**Folding crop-spraying drone**

**Who needs it and why**
- Spraying contractors treat small, steep or wet fields that a tractor can't enter. They drive between fields with the drone in a pickup, and one person handles it.

**Goals**
- Carry 10 litres (10 kg) of spray liquid
- Hover fully loaded for 10 minutes on one battery
- Fold and unfold without tools or loose parts
- Fill, rinse and change battery in the field; the liquid container lifts out
- Hold a set height over the crop and match the dose to ground speed

**Targets**
- Folded: within 950 wide × 750 long × 850 mm high
- In flight: within 2.3 × 1.8 m over the rotor tips
- Take-off mass: 30 kg at most
- Full lift: at least 1.4 times the loaded weight
- Spray: up to 4 l/min, released at points at least 1.1 m apart across the flight path
- Survives a 2 g landing with a full load
- Flight loads never release a folding joint; the user can feel that it is locked

**Must fit**
- The 44.4 V, 16 Ah plug-in battery: 4.3 kg, with a case 210 × 90 mm in plan and 266 mm high
- It hangs from ledges 224 mm across, over two upright ribs 30 mm wide and 221.4 mm across their faces
- Its overhanging plug faces down and takes a 60 × 14 mm blade socket

**Environment**
- Pesticide mist, hose-down, mud and sun

**Business**
- 300 a year
- Mid-priced professional machine: cost matters, but a lost spraying day matters more
- The maker is a small light-metal and plastics workshop. Tooling must pay back at a few hundred units a year, and assembly is by hand.

**Design reasoning**

**What ten litres ask of the rotors**

I budget 17.2 kg with an empty tank, so take-off is 27.2 kg. With four rotors, each lifts 27.2 × 9.81 / 4 = 67 N in hover. The battery holds 16 × 44.4 = 710 Wh, and I use 80% of it.

With 762 mm (30 inch) propellers I estimate 3,300 W in a loaded hover, which gives 568 / 3,300 h = 10.3 minutes. Hover power rises as diameter falls: 610 mm propellers would take about 4,100 W and last 8.3 minutes. At 914 mm, two discs one behind the other with a 73 mm gap need 1.9 m, beyond the 1.8 m limit. So 762 mm it is.

Six rotors would share the lift and might survive a failure, but they add two folding joints and two power units round the same tank. I take four, so a dead rotor brings the craft down, and that hazard stays open. The flight controller must be set to stop the other three when one fails, and to hold the craft to 5 m above the ground and 5 m/s. A fall from 5 m takes 1.0 s, and I allow 0.5 s for the rotors to be stopped, which carries the craft 5 × 1.5 = 7.5 m on. I double that for tumbling, wind and slopes: a fence in the controller must keep the craft 15 m from wherever people may be. That leaves strips beside paths unsprayed, and the buyer has yet to be asked. The 0.5 s is to be tested.

Each bought rotor unit is rated 2.5 N m continuous and 5 N m peak. Hover at 3,100 rpm needs about 2.2 N m. At 4,000 rpm thrust grows with speed squared to about 111 N, and torque to 3.7 N m. Drive is direct.

**Four long arms beside one narrow body**

The rotors stand 475 mm out from their hinges, on a 1,263 × 835 mm rectangle. The hinges on one side are only 360 mm apart, so arms folded level would collide. Folded straight down from a deck 480 mm high, a rotor's centre would end 5 mm above the floor.

Instead I roll the hinge axes. The front arms swing back through 120° on axes rolled 25° and climb; the rear arms swing forward through 107° on axes rolled 19° and drop. They cross, with the front rotors' centres about 660 mm up and the rear ones about 330 mm.

Acetal rests on the frame snap over the folded tubes. I estimate that a front rest holds 8 N m, against 5.6 N m from the arm's weight at the worst tilt. A 1.4 g jolt at that tilt would free it, so pickup loads must be worked out and the finger thickened to suit.

**A hinge that thrust can't open**

Full thrust bends the hinge by 111 N × 0.475 m = 53 N m. Because the front axis is rolled, 53 × sin 25° = 22 N m of that tries to fold the arm. At the rear, thrust presses the arm against its stops.

A threaded sleeve over the joint would hold, but half screwed on it looks closed. I use a lever with a hook. The hook draws the arm in by 0.6 mm, then bears on an arc centred on the lever's own pin. Its force, 22 N m / 33 mm = 0.7 kN, passes through that pin and can't turn the lever. A leaf spring snaps over a stud only when the hook is home, and a finger must lift it before the lever opens.

The rest of the moment, 48 N m, goes into two bushes 23 mm apart: 2.1 kN each, or 2.4 kN with half the hook's pull. The steel-backed bushes are rated 7.3 kN. Two set screws form the open stop and take up play.

The arm is a 40 × 37 mm carbon tube, bonded and cross-bolted into its socket. At the outer cross bolt the nominal stress is about 31 MPa, and three or more times that at the holes' edges, depending on how its fibres lie, so the bought tube's fatigue strength there must be checked. Aluminium of the same size weighs 196 g a tube against 112 g.

**A frame drawn round the battery**

The battery's ribs set the width: 221.4 mm, plus two 2 mm guide floors and 0.6 mm of play, gives 226 mm between the rails. The rails are 30 × 40 × 1.5 mm aluminium box tube, joined to two cross beams by 1.9 mm gussets above and below. Welding would soften the heat-treated tube and pull it out of square, so the corners are bolted on a flat jig. Spacers inside the tubes let the bolts clamp solid metal.

The battery hangs 119 mm ahead of centre and the tank 30 mm behind. Battery forward is 4.3 × 119 = 512 kg·mm; full tank and pump group aft are 11.2 × 30 + 0.5 × 274 = 473. At full load these nearly balance.

**A tank that goes in one way and comes out clean**

The tank is polyethylene, which stands up to spray chemicals, with 3 mm walls. Rotational moulding makes this closed shape with a simple tool, which suits 300 a year better than a blow mould. Its shoulders rest on the rails and its floor falls to one outlet. Ribs of 24 and 30 mm run in matching guides, so it can't go in reversed, and two sprung plungers hold it down.

**Spray without a boom**

A boom would need its own folding joints. I hang a nozzle stalk under each rear rotor instead, 1,263 mm apart and in the wash. A 5 l/min diaphragm pump stands directly over the rear leg brace. A flow meter beside it lets the dose follow ground speed, and a radar under the same deck measures height. Each hose bows round its hinge, so opening the arm doesn't stretch it.

**Legs for a 2 g landing**

A loaded 2 g landing puts 27.2 × 9.81 × 2 / 4 = 133 N on each leg. On a level landing the skid first bears 133 mm aside from the socket, where its bend ends, so the leg sees 18 N m. In 25 × 1.2 mm aluminium tube that is 35 MPa, before the braces help. Each pair of legs is one bent hoop, with foam sleeves on its skid.

**Current and wet electronics**

Hover draws 3,300 / 44.4 = 74 A. All four units at their 2,400 W peak draw 216 A, so the battery socket is rated 300 A. It floats on rubber mounts, and the guides, not its blades, locate the battery.

The flight, power-distribution and spray-control electronics sit in two closed housings with gasketed covers. Resin seals the leads where they rise from the rails, and a breather lets the barometer feel outside air. The nose and tail use the same moulded tub, so one tool makes 600 a year. Motor leads run through the rails and pass beside the hinge pins.

**How the rest is made**

Plates are laser cut, hinge blocks milled, and pins and sockets turned. The root blocks share one extruded section, so only sawing, drilling, tapping and anodising remain. Housings, tees and filler caps are moulded. Rotors, pump, battery and electronic modules are bought.

**Assembly and service**

The rails are fitted out first, then the frame is bolted up corner by corner. Guides, tubs, legs, pump and tank follow. Each arm is built aside and hung on its pin; electronics, covers and battery follow, and the hoses are tied last. To rinse the tank, the user opens the arms, pulls the suction hose from its self-closing fitting, draws both plungers and lifts.

**Check against the brief**

- Payload: 10 litres with an air space; to be confirmed by filling.
- Folded size: met, about 830 × 675 × 750 mm within 950 × 750 × 850.
- Size in flight: met, 2.02 × 1.60 m within 2.3 × 1.8.
- Take-off mass: 27.2 kg is budgeted. My tally of the pieces is less kind and gives 28.8 kg, only 4% under the limit of 30, so it isn't shown until the craft is weighed.
- Lift: 4 × 111 N is 1.66 times the weight, or 1.57 at the heavier tally; to be tested.
- Hover time: missed by the heavier tally, and still to be tested. It is 10.3 minutes at budget mass but about 9.5 at 28.8 kg, which would miss. Mass is the first thing to chase: ten minutes allow 568 × 6 = 3,408 W, which carries 27.8 kg, so at least 1.0 kg must come off before release. I'd start with the milled hinges and the frame, whose strength then has to be worked out again. The model still has this excess mass.
- Spray: spacing met at 1,263 mm. The pump's rating covers 4 l/min; flow through the nozzles is to be tested.
- Height and dose control: sensors provided; to be tested.
- 2 g landing: leg stress is low, 35 MPa against a yield of about 240; the whole load path needs a drop test.
- Locked joints: the hook's geometry and the catch hold against thrust, and the user feels the catch snap; vibration and wear are to be tested.
- Tool-free folding, filling, battery change and tank removal: met, with hand-worked levers, caps and plungers. No part comes loose in folding: the blade holders stay on the arms.
- Battery fit: met as drawn, with ribs 221.4 in 222 mm and case 210 in 212 mm; the jig must keep that play.
- Sealing against mist and hose-down: to be tested.
- Sun and mud: the ASA covers suit sunlight; the other outdoor plastics need UV-stabilised grades, and the hinges a mud test.
- One-person handling: 18.8 kg without liquid by the heavier tally; to be tried.
- Cost: not costed; quotes must show that tooling pays back at 300 a year.

The other thin margin is hover torque: 2.2 of 2.5 N m at budget mass, about 2.3 at the heavier tally. It holds only with the propeller's wash cooling the motor, so the winding's temperature must be measured in a loaded hover.

design.py (build123d, millimetres) builds the pieces and their assembly, and ends with product, the parts list, where each made piece names the folder of its shop programs. Its other words: bodies: what moves as one, the first standing still; joins: how the copies of a body hold; joints: a tree, each at 0 in the pose drawn; stops: copies that meet at the end of a range; followers: pushed along until they touch; springs: their two ends; cables: drawn only; order: each copy with the way it comes from, and how far; show: about six seconds of the product at work; bends: pressed aside as the other moves; limbs: a latch, tab or flap that bends as part of its piece; yearly: how many are made in a year; spec: the ratings, loads, sizes and flows of such a product; drives: what moves each axis; tools: tool points with their payload; balances: it walks, flies, swims or balances. Part 1 of 4:

FILE: design.py
"""Cross-folding 10 litre spraying quadcopter, standing folded with its nose toward -y."""

import math

from build123d import *


# ---- Skeleton
DECK_Z = 480  # middle of the frame, and the level of the open arms
HINGE_X, HINGE_Y = 220, 180  # where an open arm's axis passes its hinge pin
SPREAD = 30  # of an open arm from the x axis
ARM = 475  # hinge to rotor axis
FRONT, REAR, LEFT, RIGHT = -1, 1, -1, 1
ROLL = {FRONT: 25, REAR: 19}  # of the hinge about the arm: front arms fold up, rear arms down
FOLD = {FRONT: 120, REAR: 107}

# ---- Fasteners. Screws in metal threads go in with medium thread locker. Bolts across a round tube work in shear, and their lock nuts are only nipped up (0.5 N m).
M3_CLEAR, M4_CLEAR, M5_CLEAR = 3.4, 4.5, 5.5
PILOT, BOSS_D = 2.4, 6.4  # for 2.9 thread-forming screws
CAP_HEAD = {3: (5.5, 2.5), 4: (7, 3), 5: (8.5, 4), 6: (10, 5)}  # ISO 4762: head, key
BUTTON_HEAD = {3: (5.7, 1.65, 2), 4: (7.6, 2.2, 2.5), 5: (9.5, 2.75, 3)}  # ISO 7380: head, height, key
NYLON_T, M5_CLOSE = 2, 5.3
DISC_D, DISC_BORE, DISC_T, DISC_FREE, DISC_GAP = 20, 10.2, 0.5, 1.15, 0.9  # DIN 2093 C
G14, G14_PITCH, G18, G18_PITCH = 13.16, 1.337, 9.73, 0.907  # ISO 228 pipe threads

# ---- Frame
RAIL_W, RAIL_H, RAIL_WALL, RAIL_R = 30, 40, 1.5, 1
RAIL_X, RAIL_END, BEAM_Y = 128, 230, 190
RAIL_IN, RAIL_OUT, RAIL_TOP = RAIL_X - RAIL_W / 2, RAIL_X + RAIL_W / 2, DECK_Z + RAIL_H / 2
PLATE_T = 1.9
SPACER_D, SPACER_HOLE, SPACER_L = 7, 7.1, RAIL_H - RAIL_WALL  # stands on a box tube's lower wall, so that its bolt clamps solid metal
LIMITER_D, LIMITER_FLANGE, LIMITER_T = 6.8, 11, 1  # takes a frame bolt's force through a tub's floor
FLANGE_PCD = 46  # leg socket's bolts
TIE_Y, BEAM_BOLT_X = 123, 66
WINDOW_Y, WINDOW_D = {FRONT: 175, REAR: 141}, 22  # arm leads leave the rail
COLLAR_D, COLLAR_BORE, COLLAR_HOLE = 24, 20, 24.5  # leads rise into a tub
ROOT_HALF, ROOT_WALL, ROOT_BOLT, ROOT_TOE = 27, 12, 21.5, 6
DRAIN, DRAIN_D = (166, -148), 6
RAIL_DRAINS, RAIL_DRAIN_D = (-105, 105), 5
GUIDE_W, GUIDE_BASE, GUIDE_TAIL, GUIDE_BOSS, GUIDE_TOE, GUIDE_FLARE = 56, 2, 38, 18, 26, (4.5, 12)  # its boss reaches under the rail
GUIDE_RIVETS, RIVET_HOLE, GUIDE_SINK_D, GUIDE_SINK, ACCESS_D = [(-22, 10), (22, -10)], 4.1, 8.5, 0.3, 8.5
PLUNGER_D, PLUNGER_PITCH, PLUNGER_THREAD, PLUNGER_PIN, PLUNGER_TRAVEL = 12, 1.5, GUIDE_BASE + GUIDE_BOSS, 6, 6  # index plungers hold battery and tank down
PLUNGER_DROP = RAIL_H + 24  # of their axes below the rails' tops

# ---- Arm hinge: x along the open arm, y toward the side it folds to, z along the pin
PIN_OFFSET = 12  # of the pin from the arm's axis
HINGE_H, CHEEK_GAP, FORK_LEAD = 48, 32, 2.6  # the fork's mouth is flared by 30 degrees
CLEVIS_BACK, CLEVIS_WALL, CLEVIS_SIDE, CLEVIS_HEEL = 32, 10, 42, 7
STOP_X, STOP_GAP = 16, 0.5  # the knuckle's face, and its distance from the cheeks when the arm is straight
STOP_SCREWS, STOP_SCREW_L = [(-30.5, s * 19) for s in (-1, 1)], 12  # M5; they bridge that gap, and are set until the latch shuts without play
ROOT_PITCH, LEAD_BORE = 22, 20  # four M5 round the way for the leads, which an XT60 plug passes
PIN_D, PIN_HEAD, PIN_HEAD_H, PIN_SINK_D, PIN_SINK = 8, 12, 2.5, 12.5, 3
BUSH_D, BUSH_L, BUSH_FLANGE, BUSH_T, BUSH_LEAD = 10, 7.5, 15, 1, 0.5  # steel-backed, for 7.3 kN; full thrust puts 2.4 kN on one
EAR_IN, EAR_OUT, EAR_R = 7.5, CHEEK_GAP / 2 - BUSH_T - 0.1, 12
BLOCK_END, SOCKET_END, SOCKET_D, TUBE_SEAT = 42, 88, 46, 25
SOCKET_BOLTS, SOCKET_FLAT, FLAT_FROM, FLAT_W, SOCKET_BORE = (54, 77), 21.9, 50, 14.3, 40.3
BOLT_OFFSET = 1.5  # of the cross bolts from the tube's axis, so that the tube can be bolted in one way round only
LATCH = (4, -34)  # the lever's pin
LATCH_R, TOOTH_TIP = 38, 45  # the hook bears on an arc about that pin, so no load can open it
LEVER_L, LEVER_H, LEVER_IN, LEVER_T, LEVER_HUB, CORNER_R = 83, 38, 11.5, 6.5, 8, 5
LEVER_SLACK, LEVER_OPEN = 46, 25  # swing from locked to its inner and its outer stop
HOOK_DRAW, HOOK_SEAT = 0.6, (6, 14)  # a ramp draws the arm in by so much, onto the seat between these angles
WIRE, COIL_R, COIL_PITCH, COILS, PRELOAD = 1.7, 5.7, 1.75, 8, 20  # closing spring: 0.3 N m when locked, 3.6 N at the lever's tip
LEG_SEAT, LEVER_LEG_HOLE, CLEVIS_LEG_HOLE = 5, 2.3, 4  # its legs stand in holes
CATCH_T, CATCH_W, CATCH_EYE, CATCH_KNEE, CATCH_BEND, CATCH_FLARE, CATCH_TAB = 0.46, 14, 5.5, 40.5, 2, 30, 7  # safety catch under the socket
STUD_D, STUD_L, STUD_OUT, STUD_Y = 4, 16, 5.5, -11.7  # in the lever's lower edge; the catch snaps over it only when the hook is home
TUBE_D, TUBE_BORE, TUBE_L = 40, 37, 400
CLOCK_X, CLOCK_HOLE = -80, 4.1  # from the rotor axis: a screw in the mount enters the tube, sets the rotor upright and backs up the clamp

# ---- Arm rests and blade holders
REST_AT = {FRONT: 140, REAR: 101}  # along the arm
REST_T, REST_SCREWS = 10, 23
# A front arm's finger holds about 8 N m, against the 5.6 that the arm's weight gives at the worst tilt. A rear arm's weight pulls it out with 0.6 N m; its finger holds about 4 N m.
FINGERS = {FRONT: (9, 25), REAR: (12, 72)}  # thickness over the tube, and knee behind its axis
FINGER_SLOTS = {FRONT: ((-43, -8), 35, 36, 8), REAR: ((-62, 18.05), 0, 60, 4)}  # under the finger: root, slope, length, width
FINGER_LEAN = {FRONT: 20, REAR: 0}  # from the way that the tube leaves the jaw
BARB, JAW_LIP = 3.5, 24
HOLDER_W, HOLDER_TOP, HOLDER_FOOT, HOLDER_HEEL, HOLDER_T = 140, 120, 96, 32, 10
HOLDER_BAR, HOLDER_SILL, HOLDER_GRIP, HOLDER_MOUTH = 10, 60, 39, 28
HOLDER_PARK, HOLDER_TURN = SOCKET_END + HOLDER_T / 2, 180  # off the blades, and hanging under the arm

# ---- Rotor unit and propeller: origin where the rotor axis crosses the arm's
BARREL_D, BARREL_L, CLAMP_SCREWS, CLAMP_Y = 54, 148, (-138, -114), 27
SEAT_Z, SEAT_H, MOTOR_D, LID_D = 10, 10, 95, 102
BELL_Z, BELL_H, STATOR_D, STATOR_H, SLOTS, POLES = 21, 35, 81, 20, 36, 40
SHAFT_D, BEARING_D, BEARING_W = 12, 24, 6  # 6901
BAY = (-66, 24, 48, -40)  # controller bay: from, to, width, floor
LAMP_X, LAMP_Z, LAMP_D, LENS_D = 47, -21, 50, 34
PAD_Z, FIN_H, STALK_PCD = -50, 5, 34
BELL_TOP = BELL_Z + BELL_H
HUB_L, HUB_W, HUB_T, HUB_PLATE_T, HUB_SCREWS, PIVOT_R = 98, 24, 11, 4, (20, 34), 36
PIVOT_D, PIVOT_SINK = 10, 1  # a blade swings on a steel sleeve, which is let into hub and plate and clamped by its screw
BLADE_ROOT_D, BLADE_ROOT_T, CONING = 26, 8, 0.02
BLADE_Z = BELL_TOP + HUB_T + NYLON_T + BLADE_ROOT_T / 2
BLADE_ROWS = [  # from the pivot: leading edge, trailing edge, thickness, pitch angle
    (6, 10, -10, 7, 0), (22, 11, -13, 6.6, 2), (46, 18, -25, 6, 13), (78, 22, -35, 5.5, 18), (130, 22, -33, 4.8, 15),
    (195, 19, -27, 3.8, 11), (262, 15, -23, 2.9, 9), (314, 7, -21, 2.2, 8), (344, -9, -24, 1.4, 7)]

# ---- Tubs and covers: origin over the middle of the cross beam
NOSE_TIP, NOSE_TIP_X, NOSE_CORNER, NOSE_X, NOSE_BACK = -145, 93, -106, 146, 20
TUB_Z, TUB_H, TUB_WALL, TUB_DRAFT, RIM = RAIL_TOP + PLATE_T, 35, 2.5, 2, 2.5
LIP_IN, LIP_H, GASKET_W, GASKET_T, GASKET_GAP = 3.4, 3.5, 3.2, 3, 2.2
CHIN_W, CHIN_Y, CHIN_H, STATUS_Z = 84, -124, 4, 24
RIB_T, RIB_TOP, RIBS_X, RIBS_Y = 1.7, 7.5, (-90, -36, 0, 36, 90), (-50, -79, -110)
COLUMNS = [(s * x, y) for x, y in ((78, -132), (131, -50)) for s in (-1, 1)]  # cover screws from below
BACK_SCREWS, SOCKET_SCREWS, SOCKET_Z = [(-54, 4), (54, 4)], [(-40, 3), (40, 3)], 24
BOARD_Y, BOARD_Z, BOARD_W, BOARD_L, BOARD_T, BOARD_HOLES = -40, 10, 116, 56, 2, (72, 46)
TRAY_Y, TRAY_Z, TRAY_W, TRAY_L, TRAY_HOLES = -99, 22, 186, 52, (90, 40)
GROMMET_AT, GROMMET_D = (-66, -95), 16
BREATHER_BORE, BREATHER_DISC, BREATHER_T = 10, 12, 1.5  # in that hole of the nose, it lets the barometer feel the air outside
COVER_WALL, COVER_DRAFT = 2.2, 6
ROOF_FRONT, ROOF_SLOPE, CREST_Y, ROOF_BACK = 19.5, 2.4, -25, 11
PANEL_X, PANEL_STEP, BEVEL_X, BEVEL = 86, 1.5, 122, 27
WELL_W, WELL_Y, WELL_Z = 122, -21, 6  # round the battery's plug
POD, POD_TOP, POD_D, PLINTH_W, PLINTH_TOP, PLINTH_DRAFT = (121, -75), 45, 27, 33, 33, 10
SOCKET_W, SOCKET_T, SOCKET_H, SOCKET_FLANGE = 60, 14, 36, 3
SOCKET_FLOAT, MOUNT_HOLE, MOUNT_BORE, MOUNT_LIP, EYELET_T = 1.5, 9, 4, 2, 0.4  # it floats on two rubber mounts, so the guides and not its blades locate the battery
SOCKET_SEAL_W, SOCKET_SEAL_T = 6, 4  # the battery's plug squeezes it by a quarter

# ---- Battery: origin at the middle of the ledges that it hangs by
BATTERY_Y, BATTERY_W, BATTERY_T, BATTERY_LOW, BATTERY_TOP = -119, 210, 90, -167, 94
RIB_X, RIB_W, RIB_END, RIB_TAPER = RAIL_IN - GUIDE_BASE - 0.3, 30, -80, 20  # runs in the guides
BATTERY_BOSS = 19.5  # keeps the plunger's tip behind the guide's lips, where the case passes it and only the tapered rib meets it
BATTERY_GUIDE = (RIB_W + 0.6, 7, 10, BATTERY_BOSS)  # slot, thickness over the lips, room over the boss for the gusset and its nut, and the boss's height

# ---- Tank: origin between its shoulders, on top of the rails
TANK_Y, TANK_T, TANK_WALL, TANK_R = 30, 160, 3, 7
TANK_X, TANK_WAIST, TANK_LOW, TANK_TOP, TANK_TOP_X, SHOULDER = 148, 102, -308, 147, 80, 36
TANK_RIB_X, TANK_RIB_R, TANK_RIB_END = RAIL_IN - GUIDE_BASE - 1, 3.5, -84  # with room for the scatter of a rotational moulding
TANK_RIBS = {LEFT: 24, RIGHT: 30}  # unequal, so that it goes in one way only
TANK_GUIDES = {side: (width + 1.2, RAIL_IN - TANK_WAIST - 1, 0, GUIDE_BOSS) for side, width in TANK_RIBS.items()}
NOTCH_H, NOTCH_PLAY = 14, 1  # across a rib, for the plunger's pin
SUMP_X, SUMP_H, SUMP_T, TANK_BEVEL = 92, 50, 72, 12
HOPPER_X, HOPPER_Z, OUTLET_DIP, OUTLET_UP = 24, -328, 35, 25  # the floor falls to the outlet from all sides
TANK_STEPS = [(TANK_T / 2, 128), (74, 132), (37, 139), (30, TANK_TOP)]
BROW_X, BROW_Z, BROW_DEPTH, BROW_SLOPE = 68, 124, 17, 40  # a recess along each upper edge
NECK_DOWN, NECK_D, NECK_L, NECK_BORE, NECK_PITCH = 38, 66, 25, 54, 3
NECK_PAD, NECK_PAD_D, NECK_SPIGOT, NECK_THROAT = 7, 72, 50, 44  # the neck is spin-welded to its pad
CAP_D, CAP_H, CAP_WALL, CAP_RIBS, VENT_D, SEAL_T, SEAL_SQUEEZED = 86, 18, 2.5, 18, 6, 2, 1.6
OUTLET_D, OUTLET_BORE, OUTLET_PITCH, OUTLET_L, OUTLET_SPIGOT = 36, 24, 2, 15, 30
OUTLET_CAP_D, OUTLET_CAP_L, OUTLET_CAP_END, OUTLET_BOSS = 44, 24, 9, 24

# ---- Landing gear
LEG_D, LEG_WALL, LEG_BEND, KNEE_Z = 25, 1.2, 63, 394
SKID_X, SKID_Y, SLEEVE_D, SLEEVE_BORE, SLEEVE_L = 251, 331, 38, 24, 55
SKID_Z = SLEEVE_D / 2
FLANGE_D, FLANGE_T, LEG_SOCKET_D, LEG_SOCKET_BORE, LEG_SOCKET_L, LEG_BOLT = 56, 4, 31, 25.3, 42, 24
PILOT_D, PILOT_L = COLLAR_HOLE - 0.2, 1.7  # centres a leg socket in its gusset
FLANGE_Z = DECK_Z - RAIL_H / 2 - PLATE_T
BRACE_Z, BRACE_D, BRACE_WALL, BRACE_SHORT = 171, 16, 1.5, 18
TEE_WALL, TEE_L, TEE_REACH, TEE_BOLT, TEE_GAP, TEE_BOSS = 2.8, 44, 52, 39, 0.3, 3.8

# ---- Spray system
DECK_W, DECK_FRONT, DECK_BACK, DECK_LIP, DECK_CORNER, DECK_RIVETS = 232, -56, 57, 14, 8, (35, 108)  # pump bracket, from the middle of the rear brace
PUMP_AT, PUMP_HOLES, PUMP_AXIS = (-75, 0), (64, 36), 30  # straight over the brace, so that it doesn't rock at its own or the rotors' speed
SADDLE_T, SADDLE_END, SADDLE_WALL, SADDLE_GAP = 9.53, 10, 5, 0.3  # saddles clamp the deck to the brace
METER_AT, METER_HOLES, SPLITTER_AT, SPLITTER_EYE = (68, 24), 50, (68, -46), 13
RADAR_AT, RADAR_SIZE, RADAR_HOLES, RADAR_LEAD = (-6, 34), (60, 44, 16), 72, (43, 46)  # under the deck, with nothing below it
STALK_FLANGE, STALK_BOSS, STALK_BASE_L, STALK_PORT, STALK_D, STALK_BORE, STALK_L, STALK_THREAD = 42, 26, 40, 16, 17, 8, 90, 10
GLAND_D, ORING_BORE, ORING_CORD = 14.5, 11, 2  # seals at both ends of the lance
AIM, LANCE_STUD, LANCE_NUT, LANCE_FLATS = 1.5, 10.5, (17, 5.5), (14, 12)  # the lance turns a whole thread to aim the fans, and a nut locks it

BASE, HANG = (Align.CENTER, Align.CENTER, Align.MIN), (Align.CENTER, Align.CENTER, Align.MAX)
CUT, COMMON = Mode.SUBTRACT, Mode.INTERSECT
X, Y, Z = Vector(1, 0, 0), Vector(0, 1, 0), Vector(0, 0, 1)


def sin(angle):
    return math.sin(math.radians(angle))


def cos(angle):
    return math.cos(math.radians(angle))


def tan(angle):
    return math.tan(math.radians(angle))


def at(point, up=Z, ahead=None):
    """A place whose z axis points along up."""
    return Location(Plane(point, x_dir=ahead, z_dir=up))


def spot(place, x=0, y=0, z=0):
    return (place * Pos(x, y, z)).position


def way(place, direction=Z):
    return spot(place, *direction) - place.position


def both_sides(half):
    """A closed outline from its right half."""
    return [*half, *[(-x, y) for x, y in reversed(half)]]


def four(size, centre=(0, 0)):
    return [(centre[0] + a * size[0] / 2, centre[1] + b * size[1] / 2) for a in (-1, 1) for b in (-1, 1)]


def shape(points, radius=0):
    """A flat outline through points, with rounded corners."""
    turning = sum(a[0] * b[1] - b[0] * a[1] for a, b in zip(points, [*points[1:], points[0]]))
    with BuildSketch() as outline:
        Polygon(*(points if turning > 0 else points[::-1]), align=None)
        if radius:
            fillet(outline.vertices(), radius)
    return outline.sketch


def turned(profile):
    """A solid of revolution about z from (radius, z) points."""
    with BuildPart() as body:
        with BuildSketch(Plane.XZ):
            add(shape(profile))
        revolve(axis=Axis.Z)
    return body.part


def make_ring(bore, outside, thickness):
    with BuildPart() as ring:
        Cylinder(outside / 2, thickness, align=BASE)
        Hole(bore / 2)
    return ring.part


def tapped(d, pitch, depth):
    """A blind tapped hole down from z = 0, with its tap drill three pitches deeper."""
    core = round(d - pitch, 1) / 2
    return turned([(0, 0), (d / 2, 0), (d / 2, -depth), (core, -depth), (core, -depth - 3 * pitch), (0, -depth - 3 * pitch - core * tan(31))])


# ---- Places of the hinges and arms

def hinge_place(side, end):
    ahead = Vector(side * cos(SPREAD), end * sin(SPREAD), 0)
    aside = Vector(side * sin(SPREAD), -end * cos(SPREAD), 0) * cos(ROLL[end]) - Z * end * sin(ROLL[end])
    return at(Vector(side * HINGE_X, end * HINGE_Y, DECK_Z) + aside * PIN_OFFSET, ahead.cross(aside), ahead)


def knuckle_place(side, end):
    return hinge_place(side, end) * Rot(Z=FOLD[end])


def arm_place(side, end):
    """The folded arm: x along its tube, z along its rotor."""
    hinge = hinge_place(side, end)
    return knuckle_place(side, end) * hinge.inverse() * at((side * HINGE_X, end * HINGE_Y, DECK_Z), Z, way(hinge, X))


def jaw_place(side, end):
    """The jaw of a rest: on the folded tube's axis, x the way that the tube leaves it."""
    pin = way(hinge_place(side, end))
    pin = pin if pin.Z > 0 else -pin
    normal = (X * side).cross(pin).normalized()
    return at(spot(arm_place(side, end), REST_AT[end]), normal, pin.cross(normal))


def rest_place(side, end):
    """x runs along its finger."""
    return jaw_place(side, end) * Rot(Z=FINGER_LEAN[end])


def rest_foot(side, end):
    """Where a rest stands on the rail: z points out of the rail, x lies up the foot."""
    jaw = jaw_place(side, end)
    up = X.cross(way(jaw)) * -side
    foot = jaw.position + up * ((DECK_Z - jaw.position.Z) / up.Z)
    return at((side * RAIL_OUT, foot.Y, DECK_Z), X * side, up)


# ---- Frame: corner pieces are drawn for the right front corner

def on_root(back, aside):
    """A point in plan behind the face that carries the hinge."""
    back += CLEVIS_BACK
    return (HINGE_X - back * cos(SPREAD) + aside * sin(SPREAD), -HINGE_Y + back * sin(SPREAD) + aside * cos(SPREAD))


FLANGE_BOLTS = [(RAIL_X + FLANGE_PCD / 2 * a, -BEAM_Y + FLANGE_PCD / 2 * b) for a, b in ((0, -1), (-1, 0), (0, 1), (1, 0))]
ROOT_BOLTS = [on_root(ROOT_WALL / 2, ROOT_BOLT), on_root(ROOT_WALL / 2, -ROOT_BOLT), (RAIL_OUT + ROOT_TOE, -TIE_Y), FLANGE_BOLTS[3]]
GUSSET_BOLTS = [*FLANGE_BOLTS[:3], (BEAM_BOLT_X, -BEAM_Y), (RAIL_X, -TIE_Y), *ROOT_BOLTS]
ROOT_EDGE = [(RAIL_OUT + 2 * ROOT_TOE, -BEAM_Y - ROOT_TOE), on_root(0, -ROOT_HALF), on_root(0, ROOT_HALF), (RAIL_OUT + 2 * ROOT_TOE, -TIE_Y + ROOT_TOE)]
ROOT_FACE = at((*on_root(0, 0), 0), (cos(SPREAD), -sin(SPREAD), 0), (sin(SPREAD), cos(SPREAD), 0))
GUIDES_Y = (BATTERY_Y, TANK_Y)


RAIL_BOLTS = (TIE_Y, BEAM_Y - FLANGE_PCD / 2, BEAM_Y + FLANGE_PCD / 2)


def bolt_holes(x, y):
    """Through a box tube: the spacer passes the upper wall."""
    return [((x, y, RAIL_H / 2), -Z, SPACER_HOLE, 2 * RAIL_WALL), ((x, y, -RAIL_H / 2), Z, M4_CLEAR, 2 * RAIL_WALL)]


def rail_holes(side):
    """Mouth, direction, diameter and depth of each hole."""
    top, inner = RAIL_H / 2, -side * RAIL_W / 2
    holes = [hole for end in (FRONT, REAR) for y in RAIL_BOLTS for hole in bolt_holes(0, end * y)]
    holes += [((0, end * BEAM_Y, top), -Z, COLLAR_HOLE, 2 * RAIL_WALL) for end in (FRONT, REAR)]
    holes += [((-inner, end * WINDOW_Y[end], 0), X * -side, WINDOW_D, 2 * RAIL_WALL) for end in (FRONT, REAR)]
    holes += [((inner, y - side * along, up), X * side, RIVET_HOLE, 2 * RAIL_WALL) for y in GUIDES_Y for along, up in GUIDE_RIVETS]
    holes += [((0, y, -top), Z, RAIL_DRAIN_D, 2 * RAIL_WALL) for y in RAIL_DRAINS]
    for end in (FRONT, REAR):
        for up in (-1, 1):
            screw = spot(rest_foot(side, end), up * REST_SCREWS / 2)
            holes += [((s * inner, screw.Y, screw.Z - DECK_Z), X * side * s, d, 2 * RAIL_WALL) for s, d in ((-1, M4_CLEAR), (1, ACCESS_D))]  # the head passes the inner wall
    return holes


def rail_section():
    with BuildSketch() as section:
        RectangleRounded(RAIL_W, RAIL_H, RAIL_R)
        Rectangle(RAIL_W - 2 * RAIL_WALL, RAIL_H - 2 * RAIL_WALL, mode=CUT)
    return section.sketch


def make_rail(side):
    with BuildPart() as rail:
        with BuildSketch(Plane.XZ):
            add(rail_section())
        extrude(amount=RAIL_END, both=True)
        for mouth, along, d, depth in rail_holes(side):
            with Locations(at(mouth, along)):
                Cylinder(d / 2, depth, align=BASE, mode=CUT)
    return rail.part


def make_left_rail():
    return make_rail(LEFT)


def make_right_rail():
    return make_rail(RIGHT)


BEAM_HOLES = [s * x for s in (-1, 1) for x in (BEAM_BOLT_X, RAIL_X - FLANGE_PCD / 2)]


def make_cross_beam():
    with BuildPart() as beam:
        with BuildSketch(Plane.YZ):
            add(rail_section())
        extrude(amount=RAIL_IN, both=True)
        for mouth, along, d, depth in [hole for x in BEAM_HOLES for hole in bolt_holes(x, 0)]:
            with Locations(at(mouth, along)):
                Cylinder(d / 2, depth, align=BASE, mode=CUT)
    return beam.part


def make_spacer():
    return make_ring(M4_CLEAR, SPACER_D, SPACER_L)


def make_limiter():
    r, flange = LIMITER_D / 2, LIMITER_FLANGE / 2
    return turned([(M4_CLEAR / 2, -TUB_WALL), (r, -TUB_WALL), (r, 0), (flange, 0), (flange, LIMITER_T), (M4_CLEAR / 2, LIMITER_T)])


def gusset_outline():
    beam_end, front, back = BEAM_BOLT_X - 8, -BEAM_Y - RAIL_W / 2, -BEAM_Y + RAIL_W / 2
    return shape([*ROOT_EDGE, (RAIL_IN, -TIE_Y + ROOT_TOE), (RAIL_IN, back), (beam_end, back), (beam_end, front), (RAIL_IN - RAIL_W / 2, front),
                  (RAIL_IN, front - RAIL_W / 2), (RAIL_OUT, front - RAIL_W / 2)], 3)


def make_gusset():
    with BuildPart() as gusset:
        extrude(gusset_outline(), amount=PLATE_T / 2, both=True)
        with Locations(*GUSSET_BOLTS):
            Hole(M4_CLEAR / 2)
        with Locations((RAIL_X, -BEAM_Y)):
            Hole(COLLAR_HOLE / 2)
        with Locations(DRAIN):
            Hole(DRAIN_D / 2)
    return gusset.part


def root_section():
    """The extruded section: a thick face, and two webs that end in toes on the rail."""
    toe, front, back = RAIL_OUT + 2 * ROOT_TOE + 1, -BEAM_Y + ROOT_TOE - 1, -TIE_Y - ROOT_TOE + 1
    hollow = [(RAIL_OUT, back), (toe - 1, back), (toe + 3, back + 5), on_root(ROOT_WALL, ROOT_HALF - 4.5), on_root(ROOT_WALL, 5 - ROOT_HALF), (toe + 4, front - 3), (toe, front), (RAIL_OUT + 3, front), (RAIL_OUT, front - 3.5)]
    return shape([(RAIL_OUT, -BEAM_Y - ROOT_TOE), *ROOT_EDGE, (RAIL_OUT, -TIE_Y + ROOT_TOE), *hollow], 1.5)


def root_screws(end):
    """Two sets of four, so that one block serves the left and the right corner."""
    return [ROOT_FACE * Rot(Z=s * ROLL[end]) * Pos(*p) for s in (-1, 1) for p in four((ROOT_PITCH, ROOT_PITCH))]


def make_root_block(end):
    with BuildPart() as block:
        extrude(root_section(), amount=RAIL_H / 2, both=True)
        with Locations(*ROOT_BOLTS):
            Hole(M4_CLEAR / 2)
        with Locations(ROOT_FACE):
            Cylinder(LEAD_BORE / 2, ROOT_WALL + 1, align=HANG, mode=CUT)
        with Locations(*root_screws(end)):
            Cylinder(2.5, ROOT_WALL + 1, align=HANG, mode=CUT)  # M5
    return block.part


def make_front_root_block():
    return make_root_block(FRONT)


def make_rear_root_block():
    return make_root_block(REAR)


GUIDE_TOP, GUIDE_LOW, PLUNGER_Y = RAIL_H / 2, -RAIL_H / 2 - GUIDE_TAIL, RAIL_H / 2 - PLUNGER_DROP


def guide_slot(slot):
    """Flared at its mouth."""
    return shape(both_sides([(slot / 2, GUIDE_LOW), (slot / 2, GUIDE_TOP - GUIDE_FLARE[1]), (slot / 2 + GUIDE_FLARE[0], GUIDE_TOP)]))


def guide_boss(room):
    top = -RAIL_H / 2 - room
    return shape(both_sides([(GUIDE_TOE / 2, GUIDE_LOW), (GUIDE_W / 2, top - 4), (GUIDE_W / 2, top)]))


def make_slotted_guide(slot, thickness, room, boss_h):
    """Its back lies on the rail's inner wall at z = 0, and y points up."""
    r = GUIDE_SINK_D / 2
    with BuildPart() as guide:
        with Locations((0, GUIDE_LOW, 0)):
            Box(GUIDE_W, GUIDE_TOP - GUIDE_LOW, thickness, align=(Align.CENTER, Align.MIN, Align.MIN))
        extrude(guide_boss(room), amount=-boss_h)
        with BuildSketch(Plane.XY.offset(GUIDE_BASE)):
            add(guide_slot(slot))
        extrude(amount=thickness, mode=CUT)
        with Locations(*[(*p, thickness) for p in GUIDE_RIVETS]):
            Hole(RIVET_HOLE / 2)
            add(turned([(0, 0), (r, 0), (r, -GUIDE_SINK), (0, -GUIDE_SINK - r * tan(31))]), mode=CUT)  # seat of a countersunk rivet
        with Locations((0, PLUNGER_Y)):
            Hole(PLUNGER_D / 2)  # M12 x 1.5
    return guide.part


def make_guide():
    return make_slotted_guide(*BATTERY_GUIDE)


def make_left_tank_guide():
    return make_slotted_guide(*TANK_GUIDES[LEFT])


def make_right_tank_guide():
    return make_slotted_guide(*TANK_GUIDES[RIGHT])


PLUNGER_AF, PLUNGER_HEX, KNOB_D, KNOB_H = 14, 7, 25, 24


def make_plunger_body():
    with BuildPart() as body:
        Cylinder(PLUNGER_D / 2, PLUNGER_THREAD, align=HANG)
        chamfer(body.edges().group_by(Axis.Z)[0], 0.6 * PLUNGER_PITCH)
        with BuildSketch():
            RegularPolygon(PLUNGER_AF / 2, 6, major_radius=False)
        extrude(amount=PLUNGER_HEX)
        Hole(PLUNGER_PIN / 2 + 0.03)
    return body.part


def make_plunger_pin():
    """Sprung out; pulled and given a quarter turn, it stays back."""
    low, r = PLUNGER_HEX + 0.3, KNOB_D / 2
    with BuildPart() as plunger:
        with Locations((0, 0, -PLUNGER_THREAD - PLUNGER_TRAVEL)):
            Cylinder(PLUNGER_PIN / 2, PLUNGER_THREAD + PLUNGER_TRAVEL + low + 1, align=BASE)
        chamfer(plunger.edges().group_by(Axis.Z)[0], 0.08 * PLUNGER_PIN)
        with BuildSketch(Plane.XZ):
            with BuildLine():
                neck = Spline((0.62 * r, low), (0.94 * r, low + 0.55 * KNOB_H), tangents=((-0.1, 1), (1, 0.9)))
                rim = ThreePointArc(neck @ 1, (r, low + 0.65 * KNOB_H), (0.93 * r, low + 0.76 * KNOB_H))
                crown = Spline(rim @ 1, (0, low + KNOB_H), tangents=((-0.6, 0.5), (-1, 0)))
                Polyline(crown @ 1, (0, low), neck @ 0)
            make_face()
        revolve(axis=Axis.Z)
    return plunger.part


def make_rail_plug():
    """Its four ribs are drawn as they lie in the tube, folded back."""
    w, h = RAIL_W - 2 * RAIL_WALL, RAIL_H - 2 * RAIL_WALL
    with BuildPart() as plug:
        Box(RAIL_W, RAIL_H, 5, align=BASE)
        chamfer(plug.edges().group_by(Axis.Z)[-1], 1.5)
        Box(w - 2.4, h - 2.4, 13, align=HANG)
        with Locations(*[(0, 0, -2.8 * k) for k in (1, 2, 3, 4)]):
            Box(w + 0.08, h + 0.08, 0.9, align=BASE)
        Box(w - 5.6, h - 5.6, 13, align=HANG, mode=CUT)
    return plug.part


def make_snap_bush(hole, length):
    """It guards leads in a hole; its slit closes until its barb springs out behind the wall."""
    r = hole / 2
    with BuildPart() as bush:
        add(turned([(r - 0.6, 1), (r + 0.9, 1), (r + 0.9, 0), (r - 0.05, 0), (r - 0.05, -length - 0.1), (r + 0.4, -length - 0.1), (r - 0.3, -length - 2), (r - 0.85, -length - 2), (r - 0.85, 0.7)]))
        with Locations((r, 0, 0)):
            Box(4, 3, 2 * length + 6, mode=CUT)
    return bush.part


# ---- Hinge

def cheek_outline():
    nose = STOP_X - STOP_GAP  # the knuckle swings clear round it
    relief = nose * cos(FOLD[FRONT]) + (CLEVIS_HEEL - nose * sin(FOLD[FRONT])) * -tan(FOLD[FRONT])
    with BuildSketch() as cheek:
        with BuildLine():
            Polyline((nose * cos(FOLD[FRONT]), nose * sin(FOLD[FRONT])), (relief, CLEVIS_HEEL), (-CLEVIS_BACK, CLEVIS_HEEL), (-CLEVIS_BACK, -CLEVIS_SIDE),
                     (nose, -CLEVIS_SIDE), (nose, 0))
            CenterArc((0, 0), nose, 0, FOLD[FRONT])
        make_face()
        fillet(cheek.vertices().sort_by_distance((relief, CLEVIS_HEEL, 0))[0], 8)
        with Locations(Pos(*LATCH) * Rot(Z=LEVER_SLACK) * Pos(0, -LEVER_IN)):
            Rectangle(20, 10, align=(Align.CENTER, Align.MAX), mode=CUT)  # the lever's inner stop
    return cheek.sketch


CLEVIS_SCREWS = four((ROOT_PITCH, ROOT_PITCH), (-PIN_OFFSET, 0))
COIL_ANGLE = 360 * COILS + 90 - LEVER_SLACK  # from the spring's leg in the lever to its leg in the clevis
COIL_H = COIL_ANGLE / 360 * COIL_PITCH
CLEVIS_LEG, LEVER_LEG = (LATCH[1] + COIL_R - (CLEVIS_LEG_HOLE - WIRE) / 2, COIL_H / 2), (COIL_R - (LEVER_LEG_HOLE - WIRE) / 2, -COIL_H / 2)


def make_clevis():
    with BuildPart() as clevis:
        extrude(cheek_outline(), amount=HINGE_H / 2, both=True)
        with Locations((CLEVIS_WALL - CLEVIS_BACK, 0, 0)):
            Box(60, 100, CHEEK_GAP, align=(Align.MIN, Align.CENTER, Align.CENTER), mode=CUT)
        with BuildSketch(Plane((STOP_X - STOP_GAP, 0, 0), x_dir=Z, z_dir=Y)):
            add(shape(both_sides([(CHEEK_GAP / 2, -FORK_LEAD), (CHEEK_GAP / 2 + 2 * FORK_LEAD * tan(30), FORK_LEAD)])))
        extrude(amount=CLEVIS_SIDE, both=True, mode=CUT)
        for face in (Plane.XY.offset(HINGE_H / 2), Plane((0, 0, -HINGE_H / 2), z_dir=-Z)):
            with Locations(*[at((*p, face.origin.Z), face.z_dir) for p in ((0, 0), LATCH)]):
                CounterBoreHole(PIN_D / 2, PIN_SINK_D / 2, PIN_SINK, HINGE_H / 2)
        with BuildSketch(Plane.YZ.offset(-CLEVIS_BACK)):
            with Locations(*CLEVIS_SCREWS):
                Circle(M5_CLOSE / 2)
            with Locations((-PIN_OFFSET, 0)):
                Circle(LEAD_BORE / 2)
        extrude(amount=CLEVIS_WALL, mode=CUT)
        with Locations(at((CLEVIS_WALL - CLEVIS_BACK, *CLEVIS_LEG), X)):
            Hole(CLEVIS_LEG_HOLE / 2, LEG_SEAT + 1)
    return clevis.part


FLANK, TOOTH_HEEL = -PIN_OFFSET - HINGE_H / 2, 29


def block_outline():
    """The knuckle's block, with a ramp up to the tooth for the latch."""
    tip = (LATCH[0] + math.sqrt(LATCH_R ** 2 - (TOOTH_TIP + LATCH[1]) ** 2), -TOOTH_TIP)
    with BuildSketch() as block:
        with BuildLine():
            Polyline((BLOCK_END, LATCH[1]), (BLOCK_END, FLANK + HINGE_H), (STOP_X, FLANK + HINGE_H), (STOP_X, FLANK), (TOOTH_HEEL, -TOOTH_TIP), tip)
            RadiusArc(tip, (BLOCK_END, LATCH[1]), -LATCH_R)
        make_face()
        fillet(block.vertices().sort_by_distance((*tip, 0))[0], 2)
    return block.sketch


def ear_outline():
    root = (STOP_X, -EAR_R / cos(30) - STOP_X * tan(30))
    with BuildSketch() as ear:
        Circle(EAR_R)
        add(shape([(0, EAR_R), (-EAR_R * sin(30), -EAR_R * cos(30)), root, (STOP_X, FLANK + 4), (STOP_X + 2, FLANK + 4), (STOP_X + 2, EAR_R)]))
        fillet(ear.vertices().sort_by_distance((*root, 0))[0], 7.5)
    return ear.sketch


def window_outline():
    """The leads' way from between the ears into the tube."""
    return shape([(-28, -EAR_IN), (0, -EAR_IN), (0, EAR_IN), (-28, EAR_IN)], 6)


def make_window_liner():
    """Edging that keeps the leads off the window's rim."""
    with BuildPart() as liner:
        with BuildSketch(Plane.YZ.offset(STOP_X)):
            add(window_outline())
            offset(amount=-0.8, mode=CUT)
        extrude(amount=TUBE_SEAT - STOP_X)
    return liner.part


STOP_CLEAR = BLOCK_END - STOP_X - STOP_SCREW_L  # drilled clear behind the stop screws' thread
CROSS_BOLTS = [(x, BOLT_OFFSET - PIN_OFFSET) for x in SOCKET_BOLTS]


def bush_lead():
    """The chamfer of a bush's seat."""
    return turned([(0, 0), (BUSH_D / 2 + BUSH_LEAD, 0), (BUSH_D / 2, -BUSH_LEAD), (0, -BUSH_LEAD)])


BUSH_SEATS = [at((0, 0, s * EAR_OUT), Z * s, X * s) for s in (-1, 1)]


def make_knuckle():
    with BuildPart() as knuckle:
        extrude(block_outline(), amount=HINGE_H / 2, both=True)
        with BuildSketch(Plane.XY.offset(EAR_IN), Plane.XY.offset(-EAR_OUT)):  # ears, with the leads' way between them
            add(ear_outline())
            Circle(BUSH_D / 2, mode=CUT)
        extrude(amount=EAR_OUT - EAR_IN)
        with Locations(*BUSH_SEATS):
            add(bush_lead(), mode=CUT)
        with Locations(at((BLOCK_END - 1, -PIN_OFFSET, 0), X)):
            Cylinder(SOCKET_D / 2, SOCKET_END - BLOCK_END + 1, align=BASE)
        with Locations(at((TUBE_SEAT, -PIN_OFFSET, 0), X)):
            Cylinder(SOCKET_BORE / 2, SOCKET_END, align=BASE, mode=CUT)
        chamfer(knuckle.edges().group_by(Axis.X)[-1], 0.8)
        with BuildSketch(Plane.YZ.offset(STOP_X)):
            add(window_outline())
        extrude(amount=TUBE_SEAT - STOP_X, mode=CUT)
        with Locations(*[at((BLOCK_END, *p), X) for p in STOP_SCREWS]):
            Cylinder(2.5, BLOCK_END - STOP_X, align=HANG, mode=CUT)  # M5
            add(turned([(0, 0), (M5_CLEAR / 2, 0), (M5_CLEAR / 2, -STOP_CLEAR), (0, -STOP_CLEAR - M5_CLEAR / 2 * tan(20))]), mode=CUT)
        with BuildSketch(Plane.XY.offset(SOCKET_FLAT), Plane.XY.offset(-HINGE_H / 2)):  # flats for the cross bolts and the safety catch
            SlotCenterPoint((SOCKET_END, -PIN_OFFSET), (FLAT_FROM, -PIN_OFFSET), FLAT_W)
        extrude(amount=HINGE_H / 2 - SOCKET_FLAT, mode=CUT)
        with Locations(*CROSS_BOLTS):
            Hole(M4_CLEAR / 2)
    return knuckle.part


LUG_IN, LUG_END = EAR_OUT + BUSH_T - BUSH_L, 25  # the spring lies between the lever's two lugs
CATCH_X = sum(SOCKET_BOLTS) / 2
STUD = (CATCH_X - LATCH[0], STUD_Y)


def lever_outline():
    """Along x from its pin, as it lies when locked: then its hook lies on the socket."""
    heel = (LEVER_IN * cos(LEVER_OPEN) - (CLEVIS_SIDE + LATCH[1])) / sin(LEVER_OPEN)  # meets the cheeks at the outer stop
    back, web, ramp, reach = -LEVER_IN - LEVER_T, (2 * LEVER_HUB + 3, -LEVER_IN), (2 * LATCH_R, -LEVER_IN), LATCH_R + 0.05
    hook, (first, last) = -PIN_OFFSET - SOCKET_D / 2 - LATCH[1] - 0.05, HOOK_SEAT
    with BuildSketch() as outline:
        add(shape([(LATCH_R - 4, hook), (LATCH_R - 4, -LEVER_IN), ramp, (LATCH_R + 6, hook)]))
        Circle(reach - CORNER_R, mode=CUT)
        add(shape([(0, 0), (2 * reach, 0), (2 * reach * cos(last), -2 * reach * sin(last))]) & Circle(reach, mode=Mode.PRIVATE), mode=CUT)
        add(shape([(LATCH_R - 4, hook), (reach + HOOK_DRAW, hook), (reach * cos(first), -reach * sin(first))]), mode=CUT)
        add(shape([(-heel, -LEVER_IN), (-heel, back), (LATCH_R + 10, back), (LEVER_L, -LEVER_IN - 3), (LEVER_L, -LEVER_IN)]))
        with Locations(((reach - CORNER_R) * cos(last), -(reach - CORNER_R) * sin(last))):
            Circle(CORNER_R, mode=CUT)  # relief for the tooth
        Circle(LEVER_HUB)
        add(shape([(-heel, -LEVER_IN), web, (LEVER_HUB * sin(48), LEVER_HUB * cos(48)), (-LEVER_HUB * cos(14), -LEVER_HUB * sin(14))]))
        fillet([outline.vertices().sort_by_distance((*p, 0))[0] for p in (web, ramp)], CORNER_R)
    return outline.sketch


def make_latch_lever():
    with BuildPart() as lever:
        extrude(lever_outline(), amount=LEVER_H / 2, both=True)
        for z, height in ((EAR_OUT, LEVER_H), (-LUG_IN, 2 * LUG_IN), (-EAR_OUT - LEVER_H, LEVER_H)):  # leaves two lugs between the cheeks
            with Locations((0, -LEVER_IN, z)):
                Box(2 * LUG_END, 30, height, align=(Align.CENTER, Align.MIN, Align.MIN), mode=CUT)
        Hole(BUSH_D / 2)
        with Locations(*BUSH_SEATS):
            add(bush_lead(), mode=CUT)
        with Locations(at((LEVER_LEG[0], -LEVER_IN, LEVER_LEG[1]), Y)):
            Hole(LEVER_LEG_HOLE / 2, LEG_SEAT)
        with Locations(STUD):
            Hole(STUD_D / 2)
    return lever.part


COIL_START, COIL_END = Vector(COIL_R * cos(LEVER_SLACK), COIL_R * sin(LEVER_SLACK), -COIL_H / 2), Vector(0, COIL_R, COIL_H / 2)
SPRING_TIPS = (COIL_START + Vector(sin(LEVER_SLACK), -cos(LEVER_SLACK)) * (LEVER_IN + LEG_SEAT - 0.5), COIL_END - X * (CLEVIS_BACK - CLEVIS_WALL + LATCH[0] + LEG_SEAT))


def make_latch_spring():
    """Round the lever's pin. It winds tighter as the lever opens."""
    coil = Helix(COIL_PITCH, COIL_H, COIL_R, center=(0, 0, -COIL_H / 2)).rotate(Axis.Z, LEVER_SLACK)
    with BuildPart() as spring:
        with BuildSketch(Plane(COIL_START, z_dir=coil % 0)):
            Circle(WIRE / 2)
        sweep(path=coil, is_frenet=True)
        for end, tip in zip((COIL_START, COIL_END), SPRING_TIPS):
            with Locations(at(tip, end - tip)):
                Cylinder(WIRE / 2 - 0.01, (end - tip).length + 0.2, align=BASE)
    return spring.part


CATCH_REACH = -STUD_Y - LATCH[1] - PIN_OFFSET


def catch_outline(length):
    """A foot for both cross bolts, and a tongue along y."""
    half, foot = (SOCKET_BOLTS[1] - SOCKET_BOLTS[0] + 11) / 2, 6.5
    return shape(both_sides([(half, -foot), (half, foot), (CATCH_W / 2, foot), (CATCH_W / 2, length)]), 3)


CATCH_HOLES = [*[(x - CATCH_X, -BOLT_OFFSET, M4_CLEAR) for x in SOCKET_BOLTS], (0, CATCH_REACH, CATCH_EYE)]


def make_safety_catch():
    """A leaf spring. The lever's stud lifts its flared tab and drops into its eye; a finger lifts the tab to free the lever."""
    with BuildPart() as catch:
        extrude(catch_outline(2 * CATCH_KNEE), amount=CATCH_T)
        split(bisect_by=Plane.XZ.offset(-CATCH_KNEE))
        centre = Axis((0, CATCH_KNEE, CATCH_T + CATCH_BEND), X)
        revolve(catch.faces().sort_by(Axis.Y)[-1], centre, CATCH_FLARE)
        extrude(catch.faces().sort_by(Axis(centre.position, (0, cos(CATCH_FLARE), sin(CATCH_FLARE))))[-1], amount=CATCH_TAB)
        fillet(catch.edges().filter_by(lambda e: abs(e.length - CATCH_T) < 0.01).group_by(Axis.Y)[-1], 3)
        for x, y, d in CATCH_HOLES:
            with Locations((x, y)):
                Hole(d / 2)
    return catch.part


def make_latch_stud():
    with BuildPart() as stud:
        Cylinder(STUD_D / 2, STUD_L, align=HANG)
        chamfer(stud.edges().filter_by(GeomType.CIRCLE), 0.75, 0.4)
        Hole(STUD_D / 2 - 0.8)
        with Locations((0, -STUD_D / 2, 0)):
            Box(0.48, STUD_D, STUD_L, align=HANG, mode=CUT)
    return stud.part


PIN_L = HINGE_H - 2 * PIN_SINK - 0.1  # its screw draws it tight between the cheeks
PIN_FIT, PIN_TAP, PIN_NECK, PIN_NECK_L = PIN_D - 0.04, 11, 7.6, 1.1


def make_hinge_pin():
    r = PIN_FIT / 2
    with BuildPart() as pin:
        add(turned([(0, PIN_HEAD_H), (PIN_HEAD / 2 - 0.5, PIN_HEAD_H), (PIN_HEAD / 2, PIN_HEAD_H - 0.5), (PIN_HEAD / 2, 0), (PIN_NECK / 2, 0), (PIN_NECK / 2, -PIN_NECK_L),
                    (r, -PIN_NECK_L), (r, 0.5 - PIN_L), (r - 0.5, -PIN_L), (0, -PIN_L)]))
        with Locations(at((0, 0, -PIN_L), -Z)):
            add(tapped(5, 0.8, PIN_TAP), mode=CUT)
    return pin.part


def make_hinge_bush():
    return turned([(PIN_D / 2, BUSH_T), (BUSH_FLANGE / 2, BUSH_T), (BUSH_FLANGE / 2, 0), (BUSH_D / 2, 0), (BUSH_D / 2, BUSH_T + 0.8 - BUSH_L), (BUSH_D / 2 - 0.3, BUSH_T - BUSH_L), (PIN_D / 2, BUSH_T - BUSH_L)])


def make_arm_tube():
    with BuildPart() as tube:
        with BuildSketch(Plane.YZ):
            Circle(TUBE_D / 2)
            Circle(TUBE_BORE / 2, mode=CUT)
        extrude(amount=TUBE_L)
        with Locations(*[(x - TUBE_SEAT, BOLT_OFFSET) for x in SOCKET_BOLTS]):
            Hole(M4_CLEAR / 2)
        with Locations(*[Pos(ARM + CLOCK_X - TUBE_SEAT) * Rot(X=turn) for end in (FRONT, REAR) for turn in (end * ROLL[end], 180 - end * ROLL[end])]):
            Cylinder(CLOCK_HOLE / 2, TUBE_D, align=BASE, mode=CUT)  # one for each corner, drilled in one jig with the cross holes
    return tube.part


def rest_screws(end):
    foot = rest_place(RIGHT, end).inverse() * rest_foot(RIGHT, end)
    return [foot * Pos(s * REST_SCREWS / 2) for s in (-1, 1)]


REST_TAP = 12


def rest_outline(end):
    """A plate from the rail to a jaw whose upper finger snaps over the tube."""
    foot = jaw_place(RIGHT, end).inverse() * rest_foot(RIGHT, end)
    skew = way(arm_place(RIGHT, end), X).cross(way(jaw_place(RIGHT, end))).length
    r, play = TUBE_D / 2 + 0.05, REST_T / 2 * skew + TUBE_D / 3 * skew ** 2 + 0.05  # the tube passes aslant
    (finger, knee), (root, slope, length, width), lip = FINGERS[end], FINGER_SLOTS[end], JAW_LIP
    heel, low, high, clear = (spot(foot, x, 0, z) for x, z in ((1 - RAIL_H / 2, 22), (1 - RAIL_H / 2, 0), (RAIL_H / 2 - 1, 0), (RAIL_H / 2, 10)))
    barb = play + math.sqrt(r * r - (r - BARB) ** 2)
    with BuildSketch() as outline:
        add(shape([(low.X, low.Y), (heel.X, heel.Y), (-8, -r - 14), (lip - 4, -r - 8), (lip, -r - 2), (lip - 6, -r), (0, -r), (0, r - BARB), (barb, r - BARB), (lip, r + 2), (lip, r + 2.8),
                   (0, r + finger), (-knee, r + finger), (clear.X, clear.Y), (high.X, high.Y)]))
        SlotCenterToCenter(2 * play, 2 * r, mode=CUT)
        with Locations(Pos(*root) * Rot(Z=slope) * Pos(length / 2)):
            SlotCenterToCenter(length, width, mode=CUT)
        if end == FRONT:
            fillet([outline.vertices().sort_by_distance((p.X, p.Y, 0))[0] for p in (heel, clear)], 3)
    return outline.sketch.rotate(Axis.Z, -FINGER_LEAN[end])


def make_arm_rest(end):
    with BuildPart() as rest:
        extrude(rest_outline(end), amount=REST_T / 2, both=True)
        with Locations(*rest_screws(end)):
            add(tapped(4, 0.7, REST_TAP), rotation=(180, 0, 0), mode=CUT)
    return rest.part


def make_front_arm_rest():
    return make_arm_rest(FRONT)


def make_rear_arm_rest():
    return make_arm_rest(REAR)


def make_blade_holder():
    """Foam: it grips the arm's tube, and both blades lie in its window."""
    with BuildPart() as holder:
        with BuildSketch():
            add(shape(both_sides([(HOLDER_FOOT / 2, -HOLDER_HEEL), (HOLDER_W / 2, HOLDER_SILL + 18), (HOLDER_W / 2, HOLDER_TOP)]), 9))
            add(shape(both_sides([(HOLDER_W / 2 - HOLDER_BAR - 4, HOLDER_SILL), (HOLDER_W / 2 - HOLDER_BAR, HOLDER_SILL + 18), (HOLDER_W / 2 - HOLDER_BAR, HOLDER_TOP - HOLDER_BAR)]), 4), mode=CUT)
            Circle(HOLDER_GRIP / 2, mode=CUT)
            add(shape(both_sides([(HOLDER_MOUTH / 2 + 5, -HOLDER_HEEL), (HOLDER_MOUTH / 2, -HOLDER_HEEL + 11), (HOLDER_MOUTH / 2, 0)])), mode=CUT)
        extrude(amount=HOLDER_T / 2, both=True)
    return holder.part


# ---- Rotor unit, bought as one

STATOR_Z = BELL_Z + 5
BEARINGS_Z = (SEAT_Z + SEAT_H, STATOR_Z + STATOR_H - BEARING_W)
TUBE_STOP = TUBE_SEAT + TUBE_L - ARM
STALK_SCREWS = [(STALK_PCD / 2 * cos(a), STALK_PCD / 2 * sin(a)) for a in (45, 135, 225, 315)]
CLAMP_SLIT, CLAMP_LUG = 1.5, 9

def make_motor_mount():
    start, end, width, floor = BAY
    with BuildPart() as mount:
        with BuildSketch(Plane.YZ):
            RectangleRounded(BARREL_D, BARREL_D, 19)
        extrude(amount=-BARREL_L)
        chamfer(mount.edges().group_by(Axis.X)[0], 3)
        with Locations((0, 0, SEAT_Z + SEAT_H)):
            Cylinder(MOTOR_D / 2 + 1.5, BARREL_D, align=BASE, mode=CUT)
        add(turned([(0, SEAT_Z + SEAT_H), (MOTOR_D / 2, SEAT_Z + SEAT_H), (MOTOR_D / 2, SEAT_Z - 4), (MOTOR_D / 2 - 5, SEAT_Z - 14), (33, floor + 6), (28, floor), (0, floor)]))
        with BuildSketch(Plane.XZ):
            add(shape([(start - 45, -12), (start, floor), (end, floor), (end, -12)], 3))
        extrude(amount=width / 2, both=True)
        with Locations(at((0, 0, LAMP_Z), X)):
            Cylinder(LAMP_D / 2 - 2, LAMP_X, align=BASE)
        with BuildSketch(Plane.XY.offset(-CLAMP_LUG)):  # clamp lugs
            with Locations(*[(sum(CLAMP_SCREWS) / 2, s * (CLAMP_Y - 2)) for s in (-1, 1)]):
                RectangleRounded(CLAMP_SCREWS[1] - CLAMP_SCREWS[0] + 13, 17, 5)
        extrude(amount=2 * CLAMP_LUG)
        with BuildSketch(Plane.XY.offset(floor)):  # cooling fins
            with Locations(((start - 22) / 2, 0)), GridLocations(0, 7, 1, 7):
                Rectangle(-start - 26, 2)
        extrude(amount=-FIN_H)
        with Locations((0, 0, PAD_Z)):  # pad for a nozzle
            Cylinder(STALK_FLANGE / 2, floor - PAD_Z + 1, align=BASE)
        with Locations((0, 0, SEAT_Z + SEAT_H)):  # bearing tower
            Cylinder(BEARING_D / 2 + 3, STATOR_Z + STATOR_H - SEAT_Z - SEAT_H, align=BASE)
            Cylinder(BEARING_D / 2 - 1.5, 60, mode=CUT)
            with Locations((-26, 0)):
                Cylinder(8, 40, mode=CUT)  # phase leads
        with Locations(*[(0, 0, z) for z in BEARINGS_Z]):
            Cylinder(BEARING_D / 2, BEARING_W, align=BASE, mode=CUT)
        with Locations(at((TUBE_STOP, 0, 0), -X)):
            Cylinder(TUBE_D / 2, BARREL_L, align=BASE, mode=CUT)
        with Locations((TUBE_STOP, 0, floor + 4)):  # controller bay
            Box(end - TUBE_STOP - 2, 34, SEAT_Z - floor - 2, align=(Align.MIN, Align.CENTER, Align.MIN), mode=CUT)
        with Locations(at((0, 0, LAMP_Z + 3), X)):  # lamp's lead
            Cylinder(2, LAMP_X, align=BASE, mode=CUT)
        with Locations((-BARREL_L, 0, 0)):
            Box(100, 100, CLAMP_SLIT, mode=CUT)
        with Locations(*[(x, s * CLAMP_Y, CLAMP_LUG) for x in CLAMP_SCREWS for s in (-1, 1)]):
            Cylinder(4, 20, align=BASE, mode=CUT)
            Cylinder(M4_CLEAR / 2, CLAMP_LUG, align=HANG, mode=CUT)
            Cylinder(2, 2 * CLAMP_LUG, align=HANG, mode=CUT)  # M4
        with Locations((CLOCK_X, 0, 0)):
            Cylinder(2, BARREL_D, align=BASE, mode=CUT)  # M4
        with Locations(*[(*p, PAD_Z) for p in STALK_SCREWS]):
            Cylinder(1.5, 9, align=BASE, mode=CUT)  # M3
    return mount.part


ESC = (-12, 0, BAY[3] + 4)
ESC_SIZE = (64, 32, 12)


def make_motor_controller():
    """Potted on the floor of the bay: board, power transistors and two capacitors."""
    with BuildPart() as esc:
        Box(*ESC_SIZE, align=BASE)
        with Locations((-4, 0, ESC_SIZE[2])), GridLocations(8, 22, 4, 2):
            Box(6, 7, 2, align=BASE)
        with Locations(*[at((12, y, ESC_SIZE[2] + 4), X) for y in (-9, 9)]):
            Cylinder(5, 19, align=BASE)
    return esc.part


def make_motor_stator():
    """Laminated teeth on a spoked hub."""
    with BuildPart() as stator:
        with BuildSketch():
            Circle(29)
            Circle(25, mode=CUT)
            with PolarLocations((STATOR_D / 2 + 27) / 2, SLOTS):
                Rectangle(STATOR_D / 2 - 27.2, 2.6)
            with PolarLocations(21, 6):
                Rectangle(12, 4)
            Circle(BEARING_D / 2 + 5)
            Circle(BEARING_D / 2 + 3, mode=CUT)
        extrude(amount=STATOR_H)
    return stator.part


def make_motor_winding():
    """The coils between and round the teeth."""
    with BuildPart() as winding:
        with Locations((0, 0, -3)):
            add(make_ring(59, STATOR_D - 4, STATOR_H + 6))
        add(make_motor_stator(), mode=CUT)
    return winding.part


MAGNET_IN, MAGNET_OUT = STATOR_D + 1, STATOR_D + 7


def make_motor_magnets():
    with BuildPart() as magnets:
        add(make_ring(MAGNET_IN, MAGNET_OUT, STATOR_H))
        with PolarLocations(MAGNET_IN / 2, POLES):
            Box(3.6, 1, STATOR_H, align=BASE, mode=CUT)
    return magnets.part


def make_motor_bell():
    top, rim = BELL_TOP, BELL_TOP - 13
    with BuildPart() as bell:
        add(turned([(0, top), (LID_D / 2 - 12, top), (LID_D / 2 - 1, top - 3), (LID_D / 2, top - 4), (LID_D / 2, rim + 3), (MOTOR_D / 2, rim + 2), (MOTOR_D / 2 - 1, rim), (MOTOR_D / 2, rim - 1),
                    (MOTOR_D / 2, BELL_Z), (MAGNET_OUT / 2, BELL_Z), (MAGNET_OUT / 2, top - 6), (10, top - 6), (7.5, STATOR_Z + STATOR_H), (SHAFT_D / 2, STATOR_Z + STATOR_H),
                    (SHAFT_D / 2, BEARINGS_Z[0]), (7.5, BEARINGS_Z[0]), (7.5, BEARINGS_Z[0] - 2), (0, BEARINGS_Z[0] - 2)]))
        with Locations(*[(*p, top) for p in four(HUB_SCREWS)]):
            Cylinder(1.5, 6, align=HANG, mode=CUT)  # M3
    return bell.part


def make_lamp_bezel():
    return turned([(0, 0), (LAMP_D / 2, 0), (LAMP_D / 2, 6), (LAMP_D / 2 - 3, 9), (LENS_D / 2, 9), (LENS_D / 2, 5), (0, 5)])


def make_lamp_lens():
    with BuildPart() as lens:
        Cylinder(LENS_D / 2, 7, align=BASE)
        fillet(lens.edges().group_by(Axis.Z)[-1], 3)
    return lens.part


# ---- Folding propeller, bought

PLATE_Z = HUB_T + 2 * NYLON_T + BLADE_ROOT_T + DISC_GAP


def make_propeller_hub():
    with BuildPart() as hub:
        with BuildSketch():
            SlotOverall(HUB_L, HUB_W)
        extrude(amount=HUB_T)
        with BuildSketch():
            RectangleRounded(HUB_SCREWS[0] + 10, HUB_SCREWS[1] + 10, 5)
        extrude(amount=3)
        Box(2 * PIVOT_R - BLADE_ROOT_D - 12, HUB_W - 4, PLATE_Z, align=BASE)
        with Locations(*four(HUB_SCREWS)):
            Hole(M3_CLEAR / 2)
        with Locations((0, 0, HUB_T)), GridLocations(2 * PIVOT_R, 0, 2, 1):
            CounterBoreHole(3, PIVOT_D / 2, PIVOT_SINK)  # M6
    return hub.part


def make_hub_plate():
    with BuildPart() as plate:
        with BuildSketch():
            SlotOverall(HUB_L, HUB_W)
        extrude(amount=HUB_PLATE_T)
        chamfer(plate.edges().group_by(Axis.Z)[-1], 1.5)
        with GridLocations(2 * PIVOT_R, 0, 2, 1):
            Hole(3.1)
            Cylinder(PIVOT_D / 2, PIVOT_SINK, align=BASE, mode=CUT)
    return plate.part


def make_pivot_sleeve():
    return make_ring(6.1, PIVOT_D - 0.02, PLATE_Z - HUB_T + 2 * PIVOT_SINK)


def make_ccw_blade():
    """Along x from its pivot, leading edge toward +y."""
    with BuildPart() as blade:
        for x, lead, trail, t, pitch in BLADE_ROWS:
            chord, camber = lead - trail, (lead - trail) * 0.04 * min(pitch / 10, 1)
            rib = [(lead - chord * f, camber * c, t / 2 * h) for f, c, h in ((0.06, 0.25, 0.62), (0.3, 0.9, 1), (0.65, 0.85, 0.72), (1, 0, 0.16))]
            with BuildSketch(Plane((x, 0, max(x - 26, 0) * CONING), x_dir=(0, cos(pitch), sin(pitch)), z_dir=X)):
                with BuildLine():
                    foil = Spline(*[(y, c + h) for y, c, h in reversed(rib)], (lead, 0), *[(y, c - h) for y, c, h in rib])
                    Line(foil @ 1, foil @ 0)
                make_face()
        loft()
        Cylinder(BLADE_ROOT_D / 2, BLADE_ROOT_T)
        Hole(PIVOT_D / 2 + 0.03)
    return blade.part


def make_cw_blade():
    return mirror(make_ccw_blade(), Plane.XZ)


# ---- Tubs and covers

def nose_plan(inset=0.0):
    with BuildSketch() as plan:
        add(shape(both_sides([(NOSE_TIP_X, NOSE_TIP), (NOSE_X, NOSE_CORNER), (NOSE_X, NOSE_BACK)])))
        fillet(plan.vertices().group_by(Axis.Y)[1], 26)
        fillet(plan.vertices().filter_by(lambda v: abs(abs(v.X) - NOSE_TIP_X) < 0.01 or v.Y > NOSE_BACK - 0.01), 11)
        if inset:
            offset(amount=-inset)
    return plan.sketch
